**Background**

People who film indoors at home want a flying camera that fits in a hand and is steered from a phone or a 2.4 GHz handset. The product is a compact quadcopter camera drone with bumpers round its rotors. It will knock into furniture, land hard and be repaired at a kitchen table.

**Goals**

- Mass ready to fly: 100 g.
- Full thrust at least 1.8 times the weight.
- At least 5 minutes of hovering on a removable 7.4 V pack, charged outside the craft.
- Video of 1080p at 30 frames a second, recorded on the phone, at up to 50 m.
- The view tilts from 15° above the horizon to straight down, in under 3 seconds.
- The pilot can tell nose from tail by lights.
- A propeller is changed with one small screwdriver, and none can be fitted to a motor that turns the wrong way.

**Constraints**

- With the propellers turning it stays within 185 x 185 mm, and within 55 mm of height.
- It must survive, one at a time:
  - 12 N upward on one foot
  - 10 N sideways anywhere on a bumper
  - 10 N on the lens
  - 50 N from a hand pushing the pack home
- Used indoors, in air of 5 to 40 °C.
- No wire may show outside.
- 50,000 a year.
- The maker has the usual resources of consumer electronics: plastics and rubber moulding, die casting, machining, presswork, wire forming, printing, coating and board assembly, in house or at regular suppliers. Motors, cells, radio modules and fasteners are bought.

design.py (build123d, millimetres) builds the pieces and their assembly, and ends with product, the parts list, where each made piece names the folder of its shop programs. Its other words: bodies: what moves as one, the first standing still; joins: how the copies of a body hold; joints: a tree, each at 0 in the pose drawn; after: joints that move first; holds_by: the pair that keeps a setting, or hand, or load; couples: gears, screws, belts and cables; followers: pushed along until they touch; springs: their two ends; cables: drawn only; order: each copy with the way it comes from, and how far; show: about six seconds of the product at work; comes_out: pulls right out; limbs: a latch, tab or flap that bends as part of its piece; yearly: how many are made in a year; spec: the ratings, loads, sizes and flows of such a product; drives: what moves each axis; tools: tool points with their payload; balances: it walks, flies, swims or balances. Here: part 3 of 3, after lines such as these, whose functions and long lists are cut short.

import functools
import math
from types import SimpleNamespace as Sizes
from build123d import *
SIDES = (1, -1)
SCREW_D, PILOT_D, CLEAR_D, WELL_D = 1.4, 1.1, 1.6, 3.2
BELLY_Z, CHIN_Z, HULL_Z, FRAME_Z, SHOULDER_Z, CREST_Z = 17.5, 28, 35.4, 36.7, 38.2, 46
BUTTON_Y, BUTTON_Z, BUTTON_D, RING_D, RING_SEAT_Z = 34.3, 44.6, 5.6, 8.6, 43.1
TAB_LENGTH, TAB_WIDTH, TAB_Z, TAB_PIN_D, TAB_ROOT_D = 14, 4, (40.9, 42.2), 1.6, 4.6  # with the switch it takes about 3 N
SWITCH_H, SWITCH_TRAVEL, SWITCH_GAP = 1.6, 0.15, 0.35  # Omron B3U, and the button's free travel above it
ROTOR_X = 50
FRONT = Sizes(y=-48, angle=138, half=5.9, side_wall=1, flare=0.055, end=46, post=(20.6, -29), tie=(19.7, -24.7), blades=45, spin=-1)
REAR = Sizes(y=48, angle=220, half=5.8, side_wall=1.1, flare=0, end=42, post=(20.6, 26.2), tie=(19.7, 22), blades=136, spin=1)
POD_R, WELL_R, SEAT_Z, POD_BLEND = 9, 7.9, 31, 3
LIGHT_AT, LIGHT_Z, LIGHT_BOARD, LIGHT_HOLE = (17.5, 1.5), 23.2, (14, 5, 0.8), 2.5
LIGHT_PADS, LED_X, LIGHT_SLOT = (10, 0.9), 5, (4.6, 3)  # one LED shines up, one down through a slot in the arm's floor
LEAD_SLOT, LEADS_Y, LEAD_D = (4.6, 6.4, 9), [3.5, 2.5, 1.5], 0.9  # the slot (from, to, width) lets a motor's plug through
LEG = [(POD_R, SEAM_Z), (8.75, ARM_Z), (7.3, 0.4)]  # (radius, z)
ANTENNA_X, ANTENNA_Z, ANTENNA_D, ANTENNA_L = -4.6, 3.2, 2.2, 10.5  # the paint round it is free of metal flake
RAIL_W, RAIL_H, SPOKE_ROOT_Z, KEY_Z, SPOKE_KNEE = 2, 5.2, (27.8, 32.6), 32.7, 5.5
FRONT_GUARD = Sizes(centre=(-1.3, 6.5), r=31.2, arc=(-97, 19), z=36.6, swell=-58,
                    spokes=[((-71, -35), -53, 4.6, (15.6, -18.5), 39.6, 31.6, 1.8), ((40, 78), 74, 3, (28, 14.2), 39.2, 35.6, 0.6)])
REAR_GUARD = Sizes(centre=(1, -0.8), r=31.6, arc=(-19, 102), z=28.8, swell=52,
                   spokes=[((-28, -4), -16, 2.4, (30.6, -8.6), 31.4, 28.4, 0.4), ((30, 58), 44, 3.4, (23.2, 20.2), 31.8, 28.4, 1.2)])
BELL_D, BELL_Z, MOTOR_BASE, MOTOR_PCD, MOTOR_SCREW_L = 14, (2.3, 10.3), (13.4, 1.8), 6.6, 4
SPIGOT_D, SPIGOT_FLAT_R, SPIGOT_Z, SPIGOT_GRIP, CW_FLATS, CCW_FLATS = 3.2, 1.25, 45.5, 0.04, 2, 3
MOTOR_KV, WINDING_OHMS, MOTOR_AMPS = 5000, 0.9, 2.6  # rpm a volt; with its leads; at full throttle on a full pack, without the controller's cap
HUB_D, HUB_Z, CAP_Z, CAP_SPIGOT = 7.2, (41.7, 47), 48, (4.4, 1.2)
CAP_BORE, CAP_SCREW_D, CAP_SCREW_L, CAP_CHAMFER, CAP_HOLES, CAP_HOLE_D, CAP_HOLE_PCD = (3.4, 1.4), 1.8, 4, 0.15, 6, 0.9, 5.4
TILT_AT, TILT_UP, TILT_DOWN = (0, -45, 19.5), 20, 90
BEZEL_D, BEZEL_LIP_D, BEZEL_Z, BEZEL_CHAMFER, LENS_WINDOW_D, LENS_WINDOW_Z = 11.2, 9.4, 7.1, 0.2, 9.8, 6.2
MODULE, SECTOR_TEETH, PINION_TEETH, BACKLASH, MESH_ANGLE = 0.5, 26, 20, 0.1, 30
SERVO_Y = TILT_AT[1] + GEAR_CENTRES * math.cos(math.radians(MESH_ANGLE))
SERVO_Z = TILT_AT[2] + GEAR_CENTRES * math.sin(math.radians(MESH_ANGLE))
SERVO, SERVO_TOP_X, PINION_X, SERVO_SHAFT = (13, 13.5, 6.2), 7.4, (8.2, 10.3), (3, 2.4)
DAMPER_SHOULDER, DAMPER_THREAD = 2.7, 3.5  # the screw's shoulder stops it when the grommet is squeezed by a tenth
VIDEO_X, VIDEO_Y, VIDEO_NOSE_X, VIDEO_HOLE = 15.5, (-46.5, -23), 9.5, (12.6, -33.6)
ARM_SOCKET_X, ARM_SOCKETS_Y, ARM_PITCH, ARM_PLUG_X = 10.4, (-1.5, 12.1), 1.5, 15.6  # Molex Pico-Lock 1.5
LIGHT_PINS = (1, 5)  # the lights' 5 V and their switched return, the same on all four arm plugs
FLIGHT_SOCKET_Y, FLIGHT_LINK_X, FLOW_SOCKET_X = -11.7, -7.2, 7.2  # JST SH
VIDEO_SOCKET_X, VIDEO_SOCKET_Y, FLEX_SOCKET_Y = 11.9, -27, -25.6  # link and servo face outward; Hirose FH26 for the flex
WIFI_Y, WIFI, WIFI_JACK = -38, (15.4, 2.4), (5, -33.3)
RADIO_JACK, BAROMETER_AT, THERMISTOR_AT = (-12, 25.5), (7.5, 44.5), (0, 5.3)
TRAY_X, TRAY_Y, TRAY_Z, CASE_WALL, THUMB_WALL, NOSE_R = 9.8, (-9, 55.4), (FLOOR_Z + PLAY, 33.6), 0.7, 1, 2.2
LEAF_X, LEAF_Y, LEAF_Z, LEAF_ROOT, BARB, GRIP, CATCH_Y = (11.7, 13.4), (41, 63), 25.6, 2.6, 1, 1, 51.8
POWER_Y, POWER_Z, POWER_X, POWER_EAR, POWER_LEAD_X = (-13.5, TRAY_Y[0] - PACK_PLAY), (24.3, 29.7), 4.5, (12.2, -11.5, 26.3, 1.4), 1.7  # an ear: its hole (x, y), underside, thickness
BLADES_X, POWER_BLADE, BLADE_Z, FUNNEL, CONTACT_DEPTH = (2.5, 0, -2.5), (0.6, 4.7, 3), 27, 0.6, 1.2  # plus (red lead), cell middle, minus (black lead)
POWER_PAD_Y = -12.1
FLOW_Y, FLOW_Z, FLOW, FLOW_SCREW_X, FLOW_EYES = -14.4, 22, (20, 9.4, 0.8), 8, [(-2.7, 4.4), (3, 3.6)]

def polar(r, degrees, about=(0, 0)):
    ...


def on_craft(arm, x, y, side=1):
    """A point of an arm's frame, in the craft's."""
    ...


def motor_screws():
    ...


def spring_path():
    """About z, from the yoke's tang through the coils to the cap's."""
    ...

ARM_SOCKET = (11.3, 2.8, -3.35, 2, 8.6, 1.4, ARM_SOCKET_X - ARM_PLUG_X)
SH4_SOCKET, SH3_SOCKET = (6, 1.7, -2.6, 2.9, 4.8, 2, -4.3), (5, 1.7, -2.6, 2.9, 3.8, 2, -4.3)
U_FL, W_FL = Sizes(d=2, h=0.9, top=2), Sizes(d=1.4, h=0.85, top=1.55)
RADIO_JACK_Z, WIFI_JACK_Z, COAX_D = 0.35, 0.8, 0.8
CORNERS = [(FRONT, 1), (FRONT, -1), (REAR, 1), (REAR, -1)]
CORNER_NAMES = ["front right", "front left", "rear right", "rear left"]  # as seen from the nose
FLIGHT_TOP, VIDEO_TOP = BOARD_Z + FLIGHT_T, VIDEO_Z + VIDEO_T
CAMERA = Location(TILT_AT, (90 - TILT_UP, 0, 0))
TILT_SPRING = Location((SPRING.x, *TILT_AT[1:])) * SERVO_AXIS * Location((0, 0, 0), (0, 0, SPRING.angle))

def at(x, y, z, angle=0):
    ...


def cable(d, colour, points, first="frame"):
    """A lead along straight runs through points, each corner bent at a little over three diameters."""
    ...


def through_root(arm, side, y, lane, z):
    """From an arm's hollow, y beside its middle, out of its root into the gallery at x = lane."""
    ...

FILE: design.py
def arm_cables(arm, side):
    front, plug_z, plug_y = arm is FRONT, FLIGHT_TOP + ARM_SOCKET[3] / 2, ARM_SOCKETS_Y[arm is REAR]
    inside = lambda x, y, z: (*on_craft(arm, x, y, side), z)
    way, lane, loop_x, loop_z = 1 if front else -1, 18.5, 12.6, 33.7
    # Before it rises to its plug, each lead lies in a service loop beside the battery
    up_to_plug = lambda first, pin, z: [(side * x, plug_y + way * pin * ARM_PITCH, h) for x, h in ((first, z), (loop_x, z), (loop_x, loop_z), (lane, loop_z), (lane, plug_z), (ARM_PLUG_X, plug_z))]
    cables, x = [], sum(LEAD_SLOT[:2]) / 2
    for k, (first_y, colour) in enumerate(zip(LEADS_Y[::-1], ("red", "yellow", "black"))):
        z, y = 27.9 - k, -5.4 if front else 3
        run = [inside(x, first_y, SEAT_Z), inside(x, first_y, z), inside(15, first_y, z), inside(33, y, z), through_root(arm, side, y, lane, z)]
        cables.append(cable(LEAD_D, colour, run + up_to_plug(lane, k - 1, z)))
    for k, (pin, colour) in enumerate(zip(LIGHT_PINS, ("red", "black"))):
        pad_y, z, y = LIGHT_AT[1] + side * LIGHT_PADS[1] * (1 - 2 * k), 25.1 - 0.6 * k, -4.4 if front else 1.6
        start = LIGHT_AT[0] + LIGHT_PADS[0]
        run = [inside(start, pad_y, LIGHT_Z + LIGHT_BOARD[2] + 0.25), inside(start + 1.6, pad_y, 24.4), inside(34.5, y, z), through_root(arm, side, y, lane - 1.1, z)]
        cables.append(cable(0.5, colour, run + up_to_plug(lane - 1.1, way * side * (pin - sum(LIGHT_PINS) / 2), z)))
    return cables


def antenna_cable(side):
    inside = lambda x, y, z: (*on_craft(FRONT, x, y, side), z)
    z, lane, rise = 21.5, 19.6, -7.5
    run = [inside(ANTENNA_X, 0, ANTENNA_Z + ANTENNA_L), inside(ANTENNA_X, 0, z), inside(11, 0.2, z), inside(19, -2.2, z), inside(27, -4.5, z), inside(38, -6.4, z), through_root(FRONT, side, -6.4, lane, z), (side * lane, rise, z)]
    if side > 0:
        x, y, top = *WIFI_JACK, VIDEO_TOP + WIFI_JACK_Z + W_FL.top - COAX_D / 2
        run += [(lane, rise, top), (13, -14.5, top + 1.7), (x, -19, top + 1.4), (x, y + 6, top), (x, y + 3, top)]
    else:
        x, y, top = *RADIO_JACK, FLIGHT_TOP + RADIO_JACK_Z + U_FL.top - COAX_D / 2
        run += [(-lane, rise, top + 0.2), (x, rise, top + 1), (x, y - 7, top + 0.9), (x, y - 5, top), (x, y - 3, top)]
    return cable(COAX_D, "grey", run)


def flex_cable():
    """From the camera's back, round its barrel and in a slack loop over the servo to the video board."""
    near = lambda r, angle: (0, *polar(r, angle, TILT_AT[1:]))
    z, rise = VIDEO_TOP + 0.5, VIDEO_Y[1] + 0.9
    return cable(0.3, "black", [near(2, -TILT_UP), near(5.9, -TILT_UP), near(5.6, 18), (0, -40, 25.5), (0, -39.6, 33), (0, -30, 31), (0, rise, 33), (0, rise, z), (0, FLEX_SOCKET_Y, z)], "camera")


def signal_cables():
    turn_y, flight_y, flight_z, video_x, video_z, round_x = -19, FLIGHT_SOCKET_Y + SH4_SOCKET[6], FLIGHT_TOP + 1.45, VIDEO_SOCKET_X - SH4_SOCKET[6], VIDEO_TOP + 1.45, 19.2
    into_flight = lambda x: [(x, turn_y, flight_z), (x, flight_y, flight_z)]
    into_video = lambda side, y: [(side * round_x, y, video_z), (side * round_x, VIDEO_SOCKET_Y, video_z), (side * video_x, VIDEO_SOCKET_Y, video_z)]
    link = into_flight(FLIGHT_LINK_X)[::-1] + into_video(-1, turn_y)
    servo = [(3, -26.5, SERVO_Z + SERVO[2] / 2), (3, -26.5, 32.5), (9.5, -20.8, 32.5), (9.5, -20.8, video_z)] + into_video(1, -20.8)
    flow = [(4, -17.8, FLOW_Z + FLOW[2]), (4, -17.8, 28), (FLOW_SOCKET_X, turn_y, 34)] + into_flight(FLOW_SOCKET_X)
    return [cable(0.9, "white", link), cable(0.9, "black", servo), cable(0.9, "blue", flow)]


def power_cable(side, colour):
    """Silicone wire in a free loop from the plug's back, round the flight board's edge to its pad: the board floats on its grommets alone."""
    x, loop_y, top = side * POWER_LEAD_X, -20.2, FLIGHT_TOP + 1.1
    return cable(1.5, colour, [(x, POWER_Y[0], BLADE_Z), (x, loop_y, BLADE_Z), (x, loop_y, top), (x, POWER_PAD_Y, top)])


# ---------------------------------------------------------------- order of assembly

UP, DOWN = [0, 0, 1], [0, 0, -1]
SIGHT = [0, *polar(1, 180 - TILT_UP)]


def copies(name, numbers):
    return [f"{name}-{k}" for k in numbers]


def put(names, way=None, travel=30):
    return {"put": [names] if isinstance(names, str) else names, **({"from": way, "travel": travel} if way else {})}


def handed_copy(k, part):
    return f"{'Clockwise' if k in (1, 4) else 'Anticlockwise'} {part}-{1 + (k > 2)}"


def motor_copies(k):
    return [f"Motor {part}-{k}" for part in ("base", "stator", "winding", "magnets")] + [handed_copy(k, "motor bell")] + copies("Motor bearing", (2 * k - 1, 2 * k))


def propeller_copy(k):
    return handed_copy(k, "propeller")


def insert_copy(k, part="leg insert"):
    return f"{'Front' if k < 3 else 'Rear'} {part}-{2 - k % 2}"


def arm_steps(k, name):
    title = name.capitalize()
    upper = [put(f"{title} upper arm-1"), put(f"{title} guard-1", DOWN), put(motor_copies(k), UP), put(copies("Motor screw", range(3 * k - 2, 3 * k + 1)), DOWN)]
    upper += [put(f"Light window-{k - 2}", UP)] * (k > 2)
    insert = [put(insert_copy(k))] + [put(f"Antenna-{k}", UP)] * (k < 3) + [put(f"Foot-{k}", DOWN)]
    arm = [put(f"{title} lower arm-1"), put(f"@{name} insert", DOWN), put(f"Leg screw-{k}", UP), put(insert_copy(k, "light board"), UP), put(f"Light screw-{k}", UP), put(f"@{name} upper", UP), put(f"Arm screw-{k}", UP)]
    return [{"group": f"{name} upper", "steps": upper}, {"group": f"{name} insert", "steps": insert}, {"group": f"{name} arm", "steps": arm}]


def plug_step(name, x, y):
    return {"put": [name], "path": [[x, y, 0], [0, 0, 20]]}


MESHES = ["Nose mesh-1", *copies("Side mesh", (1, 2)), *copies("Tail mesh", (1, 2))]

# Each lead is laid with the part that it hangs on. A motor comes with its plug, which passes the slot in the seat; two spare tails of that plug are soldered to the light board.
# The bare mid frame goes on first, and all leads are drawn up through its open windows. Each board is then lowered between them and plugged in before the next.
# The flex goes in with the video board's plugs, and the battery plug's two leads are soldered from above: no steps of their own
ORDER = [
    *(group for k, name in enumerate(CORNER_NAMES, 1) for group in arm_steps(k, name)),
    {"group": "camera", "steps": [put("Camera back-1"), put(["Camera module-1", "Camera lens-1"], SIGHT), put("Camera front-1", SIGHT), put("Camera cap-1", [-1, 0, 0]), put("Camera gear cap-1", [1, 0, 0]),
                                  put("Lens hood-1", SIGHT), put("Lens window-1", SIGHT), put("Bezel-1", SIGHT)]},
    {"group": "camera unit", "steps": [put("Left yoke-1"), put(["Servo-1", "Servo output-1"], [1, 0, 0]), put("Tilt spring-1", [1, 0, 0]), put("@camera", [1, 0, 0]), put("Pinion-1", [1, 0, 0]), put("Pinion screw-1", [1, 0, 0]), put("Right yoke-1", [1, 0, 0]),
                                       put(copies("Yoke screw", (1, 2)), [1, 0, 0]), put(copies("Grommet", (5, 7)), [1, 0, 0]), put(copies("Grommet", (6, 8)), [-1, 0, 0])]},
    {"group": "video board", "steps": [put("Video board-1"), put(["Wifi module-1", "Signal socket-3", "Servo socket-1", "Flex socket-1"], UP)]},
    {"group": "flight board", "steps": [put("Flight board-1"), put([*copies("Arm socket", range(1, 5)), *copies("Signal socket", (1, 2)), "Radio jack-1", "Barometer-1", "Thermistor-1"], UP), put(["Switch-1", "Switch plunger-1"], UP),
                                        put("Barometer foam-1", UP), put(copies("Grommet", range(1, 5)), UP)]},
    {"group": "canopy", "steps": [put("Canopy-1"), put("Button ring-1", DOWN), put("Button-1", DOWN)]},
    {"group": "pack", "steps": [put("Battery cell-1"), put("Battery cell-2", UP), put("Battery socket-1", [0, -1, 0])]},
    {"group": "battery", "steps": [put("Battery tray-1"), put("@pack", UP), put("Battery lid-1", UP)]},
    put("Hull-1"), put(MESHES, UP),
    {"put": ["@camera unit"], "path": [[0, 0, 0.3], [0, 3, 0], [0, 3.6, 5], [0, 0, 30]]},
    put(copies("Damper screw", range(5, 9)), UP), put("Flow module-1", UP), put(copies("Flow screw", (1, 2)), UP), put("Battery plug-1", UP), put(copies("Plug screw", (1, 2)), UP),
    *(put(f"@{name} arm", UP, 40) for name in CORNER_NAMES), put(copies("Root screw", range(1, 5)), UP),
    put("Mid frame-1", UP), put(copies("Frame screw", range(1, 5)), UP),
    put("Heat spreader-1", UP), put("Thermal pad-1", UP), put("@video board", UP), put(copies("Video screw", (1, 2)), UP),
    plug_step("Signal plug-3", -3.3, 0), plug_step("Servo plug-1", 3.3, 0),
    put("@flight board", UP), put(copies("Damper screw", range(1, 5)), UP),
    *(plug_step(f"Arm plug-{k}", side * 5.2, 0) for k, (_, side) in enumerate(CORNERS, 1)),
    plug_step("Signal plug-1", 0, -3.3), plug_step("Signal plug-2", 0, -3.3), put(["Wifi plug-1", "Radio plug-1"], UP),
    put("@canopy", UP), put(copies("Canopy screw", range(1, 5)), DOWN, 40),
    put([propeller_copy(k) for k in range(1, 5)], UP), put(copies("Hub cap", range(1, 5)), UP), put(copies("Propeller screw", range(1, 5)), UP),
    put("@battery", [0, 1, 0], 75),
]

JOINS = [
    ["Button ring-1", "Canopy-1", "glue"], ["Button-1", "Canopy-1", "weld"], ["Battery lid-1", "Battery tray-1", "weld"],  # both welds are ultrasonic, drawn without their melt ribs
    *([propeller_copy(k), handed_copy(k, "motor bell"), "press"] for k in range(1, 5)),
    *([f"Antenna-{k}", insert_copy(k), "glue"] for k in (1, 2)), ["Servo-1", "Left yoke-1", "glue"],
    *([name, "Camera back-1", "glue"] for name in ("Camera front-1", "Camera module-1", "Camera cap-1", "Camera gear cap-1")),
    ["Camera lens-1", "Camera module-1", "glue"], ["Lens hood-1", "Camera front-1", "glue"], ["Bezel-1", "Lens hood-1", "glue"],
    *([name, "Flight board-1", "solder"] for name in (*copies("Arm socket", range(1, 5)), *copies("Signal socket", (1, 2)), "Radio jack-1", "Barometer-1", "Thermistor-1", "Switch-1")),
    *([name, "Video board-1", "solder"] for name in ("Wifi module-1", "Signal socket-3", "Servo socket-1", "Flex socket-1")),
    ["Light window-1", "Rear right upper arm-1", "glue"], ["Light window-2", "Rear left upper arm-1", "glue"], *([f"Foot-{k}", insert_copy(k), "glue"] for k in range(1, 5)),
    *([name, "Hull-1", "glue"] for name in MESHES),
    ["Barometer foam-1", "Flight board-1", "glue"], ["Thermal pad-1", "Heat spreader-1", "glue"], ["Battery cell-1", "Battery tray-1", "glue"], ["Battery cell-2", "Battery cell-1", "glue"],
    *([f"{kind} plug-{k}", f"{kind} socket-{k}", "press"] for kind, count in (("Arm", 4), ("Signal", 3), ("Servo", 1)) for k in range(1, count + 1)),
    ["Wifi plug-1", "Wifi module-1", "press"], ["Radio plug-1", "Radio jack-1", "press"],
]


# ---------------------------------------------------------------- product

def made(name, material, finish, **more):
    return {name: {"folder": name.lower().replace(" ", "_"), "material": material, "finish": finish, **more}}


def bought(name, what, material, finish, grams, **more):
    return {name: {"bought": what, "material": material, "finish": finish, "grams": grams, **more}}


def thread(male, d, pitch, xy, z0, z1):
    return {"male": male, "d": d, "pitch": pitch, "from": [*xy, z0], "to": [*xy, z1]}


WHITE, SILVER, BLACK = "#f2f2f2 plastic", "#b4b5b7 paint", "#1c1c1d plastic"

MOTOR = f"brushless outrunner motor 1103, {MOTOR_KV} rpm/V, {WINDING_OHMS} ohm, 7.4 V 16 W"  # its maker cuts the spigot and the notches, and fits the plug, to order
BELL_THREAD = [thread(False, 1.6, 0.35, (0, 0), SPIGOT_Z - SEAT_Z, HUB_Z[0] - SEAT_Z - 0.2)]
TILT_SERVO = "digital micro servo 2 g, 5 V, 10 mN m at stall, 180 degrees, 200:1 with potentiometer"
PACK = "LiPo battery 2S 7.4 V 460 mAh 40C with protection board, thermistor and recessed socket"
CAMERA_UNIT = "camera module 2 MP, 1/5 inch, 6 x 6 with M5 lens, MIPI on flex, 2.8 V 0.15 W"
TACTILE = "tactile switch Omron B3U-1000P"
ROTORS = [f"{name} rotor" for name in CORNER_NAMES]
LATCHES, LATCH_ANGLE, TAB_FREE = ["right latch", "left latch"], 6.3, TAB_LENGTH - 2
BUTTON_ANGLE = math.degrees((SWITCH_GAP + SWITCH_TRAVEL) / TAB_FREE)
TILT_RATIO = SECTOR_TEETH / PINION_TEETH
LENS_FRONT = list((CAMERA * at(0, 0, BEZEL_Z)).position)
spin = lambda degrees: {name: arm.spin * side * degrees for name, (arm, side) in zip(ROTORS, CORNERS)}

product = {
    "name": "Palm-sized camera quadcopter",
    "yearly": 50000,
    "pieces": {
        **made("Hull", "ABS", WHITE), **made("Mid frame", "PC-ABS", "#d8d8d9 plastic"), **made("Canopy", "ABS", WHITE), **made("Button ring", "PC", WHITE), **made("Button", "ABS", WHITE),
        **{k: v for name in CORNER_NAMES for part, material in (("upper arm", "ABS"), ("lower arm", "ABS"), ("guard", "PA6")) for k, v in made(f"{name.capitalize()} {part}", material, SILVER).items()},
        **made("Front leg insert", "ABS", SILVER), **made("Rear leg insert", "ABS", SILVER), **made("Light window", "PC", "#2c2c2e plastic"),
        **made("Clockwise propeller", "PA6", "#b9babb plastic"), **made("Anticlockwise propeller", "PA6", "#b9babb plastic"), **made("Hub cap", "aluminium 6061-T6", "aluminium"),
        **made("Camera front", "ABS", SILVER), **made("Camera back", "ABS", SILVER), **made("Camera cap", "ABS", SILVER), **made("Camera gear cap", "ABS", SILVER),
        **made("Lens hood", "ABS", BLACK), **made("Lens window", "PC", "clear"), **made("Bezel", "aluminium 6061-T6", "aluminium"),
        **made("Left yoke", "PA6-GF30", BLACK), **made("Right yoke", "PA6-GF30", BLACK), **made("Pinion", "acetal (POM)", BLACK), **made("Tilt spring", "stainless spring steel 301", "steel"),
        **made("Flight board", "FR4", "green plastic"), **made("Video board", "FR4", "green plastic"), **made("Front light board", "FR4", BLACK), **made("Rear light board", "FR4", BLACK),
        **made("Heat spreader", "aluminium 5052-H32", "black anodised aluminium"), **made("Thermal pad", "silicone", "blue rubber"), **made("Barometer foam", "foam", "black rubber"),
        **made("Nose mesh", "PA6", BLACK), **made("Side mesh", "PA6", BLACK), **made("Tail mesh", "PA6", BLACK),
        **made("Battery tray", "PA6", WHITE), **made("Battery lid", "PA6", WHITE),
        **bought("Motor base", MOTOR, "aluminium", "aluminium", 0.7, threads=[thread(False, 1.4, 0.3, p, 0, MOTOR_BASE[1]) for p in motor_screws()]),
        **bought("Motor stator", MOTOR, "steel", "blackened steel", 0.7), **bought("Motor winding", MOTOR, "copper", "copper", 0.5), **bought("Motor bearing", MOTOR, "steel", "steel", 0.1),
        **bought("Clockwise motor bell", MOTOR, "steel", "chrome", 1, threads=BELL_THREAD), **bought("Anticlockwise motor bell", MOTOR, "steel", "chrome", 1, threads=BELL_THREAD), **bought("Motor magnets", MOTOR, "steel", "blackened steel", 0.5),
        **bought("Servo", TILT_SERVO, "ABS", BLACK, 1.8), **bought("Servo output", TILT_SERVO, "acetal (POM)", WHITE, 0.1),
        **bought("Camera module", CAMERA_UNIT, "ABS", "#4a4a4c plastic", 0.6), **bought("Camera lens", CAMERA_UNIT, "glass", "#4f8a68 plastic", 0.02),
        **bought("Flow module", "optical flow sensor and laser rangefinder module, UART, 5 V 0.2 W", "FR4", BLACK, 0.7),
        **bought("Wifi module", "Wi-Fi video module on the RTL8735B, MIPI input, H.264 encoder for 1080p at 30 frames, 3.3 V 1 W", "steel", "steel", 1.1), **bought("Barometer", "barometer BMP280", "steel", "steel", 0.02),
        **bought("Thermistor", "thermistor NTC 10 kohm, 0603", "glass", BLACK, 0.01),
        **bought("Switch", TACTILE, "PA6", "steel", 0.02), **bought("Switch plunger", TACTILE, "PA6", BLACK, 0.01),
        **bought("Antenna", "helical antenna 2.4 GHz on 0.81 coax", "brass", "brass", 0.15),
        **bought("Wifi plug", "W.FL plug", "brass", "brass", 0.02), **bought("Radio plug", "U.FL plug", "brass", "brass", 0.03), **bought("Radio jack", "U.FL socket", "brass", "brass", 0.02),
        **bought("Arm socket", "socket Molex Pico-Lock 1.5, 5 ways, 3.5 A", "PA6", BLACK, 0.17), **bought("Arm plug", "plug Molex Pico-Lock 1.5, 5 ways, 3.5 A", "PA6", WHITE, 0.1),
        **bought("Signal socket", "socket JST SH, 4 ways", "PA6", "beige plastic", 0.08), **bought("Signal plug", "plug JST SH, 4 ways", "PA6", WHITE, 0.04),
        **bought("Servo socket", "socket JST SH, 3 ways", "PA6", "beige plastic", 0.07), **bought("Servo plug", "plug JST SH, 3 ways", "PA6", WHITE, 0.03),
        **bought("Flex socket", "FPC socket Hirose FH26, 0.3 mm, 13 ways", "PA6", "beige plastic", 0.04),
        **bought("Battery cell", PACK, "aluminium", "aluminium", 11.5), **bought("Battery socket", PACK, "PA6", BLACK, 1.2), **bought("Battery plug", "blade plug, 3 ways, 15 A", "PA6", BLACK, 0.6),
        **bought("Grommet", "silicone grommet M2 for 3 mm holes", "silicone", "blue rubber", 0.03), "Foot": {"bought": "FOOT 8x2", "finish": "black rubber"},
        **bought("Damper screw", "shoulder screw for plastics 1.4 x 3.5, shoulder 2 x 2.7, cross recess", "steel", "zinc steel", 0.15, threads=[thread(True, SCREW_D, -0.63, (0, 0), -DAMPER_SHOULDER, -DAMPER_SHOULDER - DAMPER_THREAD)]),
        **bought("Motor screw", "pan head screw M1.4 x 4, cross recess, with locking patch", "steel", "blackened steel", 0.07, threads=[thread(True, 1.4, 0.3, (0, 0), 0, -MOTOR_SCREW_L)]),
        **bought("Propeller screw", "pan head screw M1.6 x 4, cross recess, with locking patch", "steel", "zinc steel", 0.11, threads=[thread(True, 1.6, 0.35, (0, 0), 0, -CAP_SCREW_L)]),
        "Canopy screw": {"bought": "TAPPING 1.4x6"},
        **{f"{name} screw": {"bought": "TAPPING 1.4x5"} for name in ("Arm", "Root", "Frame", "Leg", "Yoke", "Plug")},
        **{f"{name} screw": {"bought": "TAPPING 1.4x4"} for name in ("Light", "Pinion", "Video", "Flow")},
    },
    "bodies": {
        "frame": ["Hull-1"],
        **{name: [handed_copy(k, "motor bell"), f"Motor magnets-{k}", propeller_copy(k), f"Hub cap-{k}", f"Propeller screw-{k}"] for k, name in enumerate(ROTORS, 1)},
        "camera": [f"{name}-1" for name in ("Camera front", "Camera back", "Camera cap", "Camera gear cap", "Lens hood", "Lens window", "Bezel", "Camera module", "Camera lens")],
        "pinion": ["Servo output-1", "Pinion-1", "Pinion screw-1"],
        "battery": ["Battery tray-1", "Battery lid-1", "Battery cell-1", "Battery cell-2", "Battery socket-1"],
        "plunger": ["Switch plunger-1"],
    },
    "joins": JOINS,
    "joints": [
        *({"name": name, "type": "hinge", "on": "frame", "moves": name, "at": [side * ROTOR_X, arm.y, SEAT_Z + 4], "axis": UP} for name, (arm, side) in zip(ROTORS, CORNERS)),
        {"name": "camera tilt", "type": "hinge", "on": "frame", "moves": "camera", "at": TILT_AT, "axis": [1, 0, 0], "range": [0, TILT_UP + TILT_DOWN]},
        {"name": "pinion", "type": "hinge", "on": "frame", "moves": "pinion", "at": [SERVO_TOP_X, SERVO_Y, SERVO_Z], "axis": [1, 0, 0]},
        {"name": "battery", "type": "slide", "on": "frame", "moves": "battery", "at": [0, TRAY_Y[1], LEAF_Z], "axis": [0, 1, 0], "range": [0, 70], "comes_out": True,
         "after": {name: LATCH_ANGLE for name in LATCHES}, "holds_by": ["Battery tray-1", "Hull-1"]},
        {"name": "plunger", "type": "slide", "on": "frame", "moves": "plunger", "at": [0, BUTTON_Y, FLIGHT_TOP + 1], "axis": DOWN, "range": [0, SWITCH_TRAVEL]},
    ],
    "limbs": [
        *({"name": name, "of": "Battery tray-1", "box": [[min(xs), LEAF_Y[0] + 0.5, LEAF_Z - 1], [max(xs), LEAF_Y[1] + 1, TRAY_Z[1] + 1]], "at": [side * sum(LEAF_X) / 2, LEAF_Y[0] + 0.5, LEAF_Z],
           "axis": [0, 0, side], "range": [0, LATCH_ANGLE]} for name, side in zip(LATCHES, SIDES) for xs in [(side * (LEAF_X[0] - 0.5), side * (LEAF_X[1] + 2))]),
        {"name": "button", "of": "Button-1", "box": [[-5, -TAB_FREE, FLIGHT_TOP], [5, 5, CREST_Z]], "at": [0, BUTTON_Y - TAB_FREE, sum(TAB_Z) / 2], "axis": [-1, 0, 0], "range": [0, BUTTON_ANGLE]},
    ],
    "followers": [{"joint": "plunger", "between": ["Switch plunger-1", "button"], "toward": -1}],
    "springs": [{"copy": "Tilt spring-1", **{end: [body, list((TILT_SPRING * Location(tip)).position)] for end, body, tip in zip(("from", "to"), ("frame", "camera"), spring_path()[1:])}}],
    "couples": [{"follows": "pinion", "drive": "camera tilt", "ratio": -TILT_RATIO, "between": ["Pinion-1", "Camera gear cap-1"]}],
    "drives": [
        *({"joint": name, "by": [f"Motor stator-{k}", handed_copy(k, "motor bell")], "rated": 0.002, "peak": 0.0035, "speed": 27000 * 6} for k, name in enumerate(ROTORS, 1)),
        {"joint": "camera tilt", "by": ["Servo-1", "Servo output-1"], "rated": 0.004, "peak": 0.012, "speed": 60},
    ],
    "tools": [{"on": "Bezel-1", "at": LENS_FRONT, "payload_kg": 0}],
    "balances": True,
    # Supply rails
    #   pack, 7.4 V, 12 A peak: cells, protection board, socket and blade plug, two 20 AWG leads, shunt and two power transistors on the flight board.
    #     The button turns those transistors on, and the controller holds them only after a press of two seconds; after another long press it lets go, which cuts every drive.
    #     The rotors also stop when their speed signal ends. The pack's protection board trips on a short, on heat and on a flat cell.
    #   5 V, 1 A: step-down converter on the flight board; feeds the light boards, the flow module and, by the link cable, video board, camera and servo.
    #   3.3 V: a regulator on the flight board, 0.15 A for controller, commutators, inertial sensor, barometer and radio;
    #     a step-down converter on the video board, 0.36 A for the Wi-Fi module and, by two regulators, the camera's 2.8 V and 1.8 V.
    # Drives and sensors
    #   each rotor: its own sensorless commutator, bridge of six transistors (6 A) and shunt with its amplifier, three 26 AWG leads in the middle ways of its arm plug; no brake, no encoder.
    #     Full throttle gives 27,500 rpm at 2.1 A on 7.4 V. A full pack would give 30,500 rpm at 2.6 A, but the controller caps each motor at 16 W: 7.6 A for all four. A commutator cuts its bridge above 3 A.
    #     From 75 degrees at the flight board's thermistor the controller eases the throttle, but never below hovering.
    #   each light board: the outer two ways of the same plug, 5 V on pin 1 and the return on pin 5, switched by the controller; white in front, red behind.   tilt servo, with its potentiometer: three-core lead to the video board.
    #   camera: 13-way flex to the video board.   flow module: four-core lead to the flight board.   antennas: coax to Wi-Fi module and radio.
    # Cooling: the video board's 1.1 W goes through pad and spreader to fins and apron. Air enters by the camera's bay, the nose vents and the front arms, and leaves by the galleries and the canopy's tail.
    "cables": [*(c for corner_ in CORNERS for c in arm_cables(*corner_)), *map(antenna_cable, SIDES), flex_cable(), *signal_cables(), *map(power_cable, SIDES, ("red", "black"))],
    "order": ORDER,
    "show": [
        {"move": {"button": BUTTON_ANGLE}, "seconds": 0.3}, {"move": {"button": 0}, "seconds": 0.3},
        {"move": {**spin(540), "camera tilt": TILT_UP}, "seconds": 1, "steady": True},
        {"move": {**spin(2160), "camera tilt": TILT_UP + TILT_DOWN}, "seconds": 2, "steady": True},
        {"move": {**spin(3780), "camera tilt": TILT_UP}, "seconds": 1.8, "steady": True},
        {"move": {**spin(4320), "camera tilt": 0}, "seconds": 0.8, "steady": True},
    ],
    "spec": {"grams": 100, "volts": 7.4, "loads": [
        *({"on": f"{name} right lower arm-1", "newtons": 12, "way": UP, "at": [ROTOR_X, arm.y, LEG[2][1]]} for name, arm in (("Front", FRONT), ("Rear", REAR))),
        *({"on": f"{name} right guard-1", "newtons": 10, "way": [*polar(-1, angle), 0], "at": [*polar(g.r, angle, (ROTOR_X + g.centre[0], arm.y + g.centre[1])), g.z + RAIL_H / 2]}
          for name, arm, g in (("Front", FRONT, FRONT_GUARD), ("Rear", REAR, REAR_GUARD)) for angle in (sum(g.arc) / 2, max(g.arc, key=abs) * 0.97)),
        {"on": "Bezel-1", "newtons": 10, "way": [-c for c in SIGHT], "at": LENS_FRONT},
        {"on": "Battery tray-1", "newtons": 50, "way": [0, -1, 0], "at": [0, TRAY_Y[1], sum(TRAY_Z) / 2]},
    ]},
}
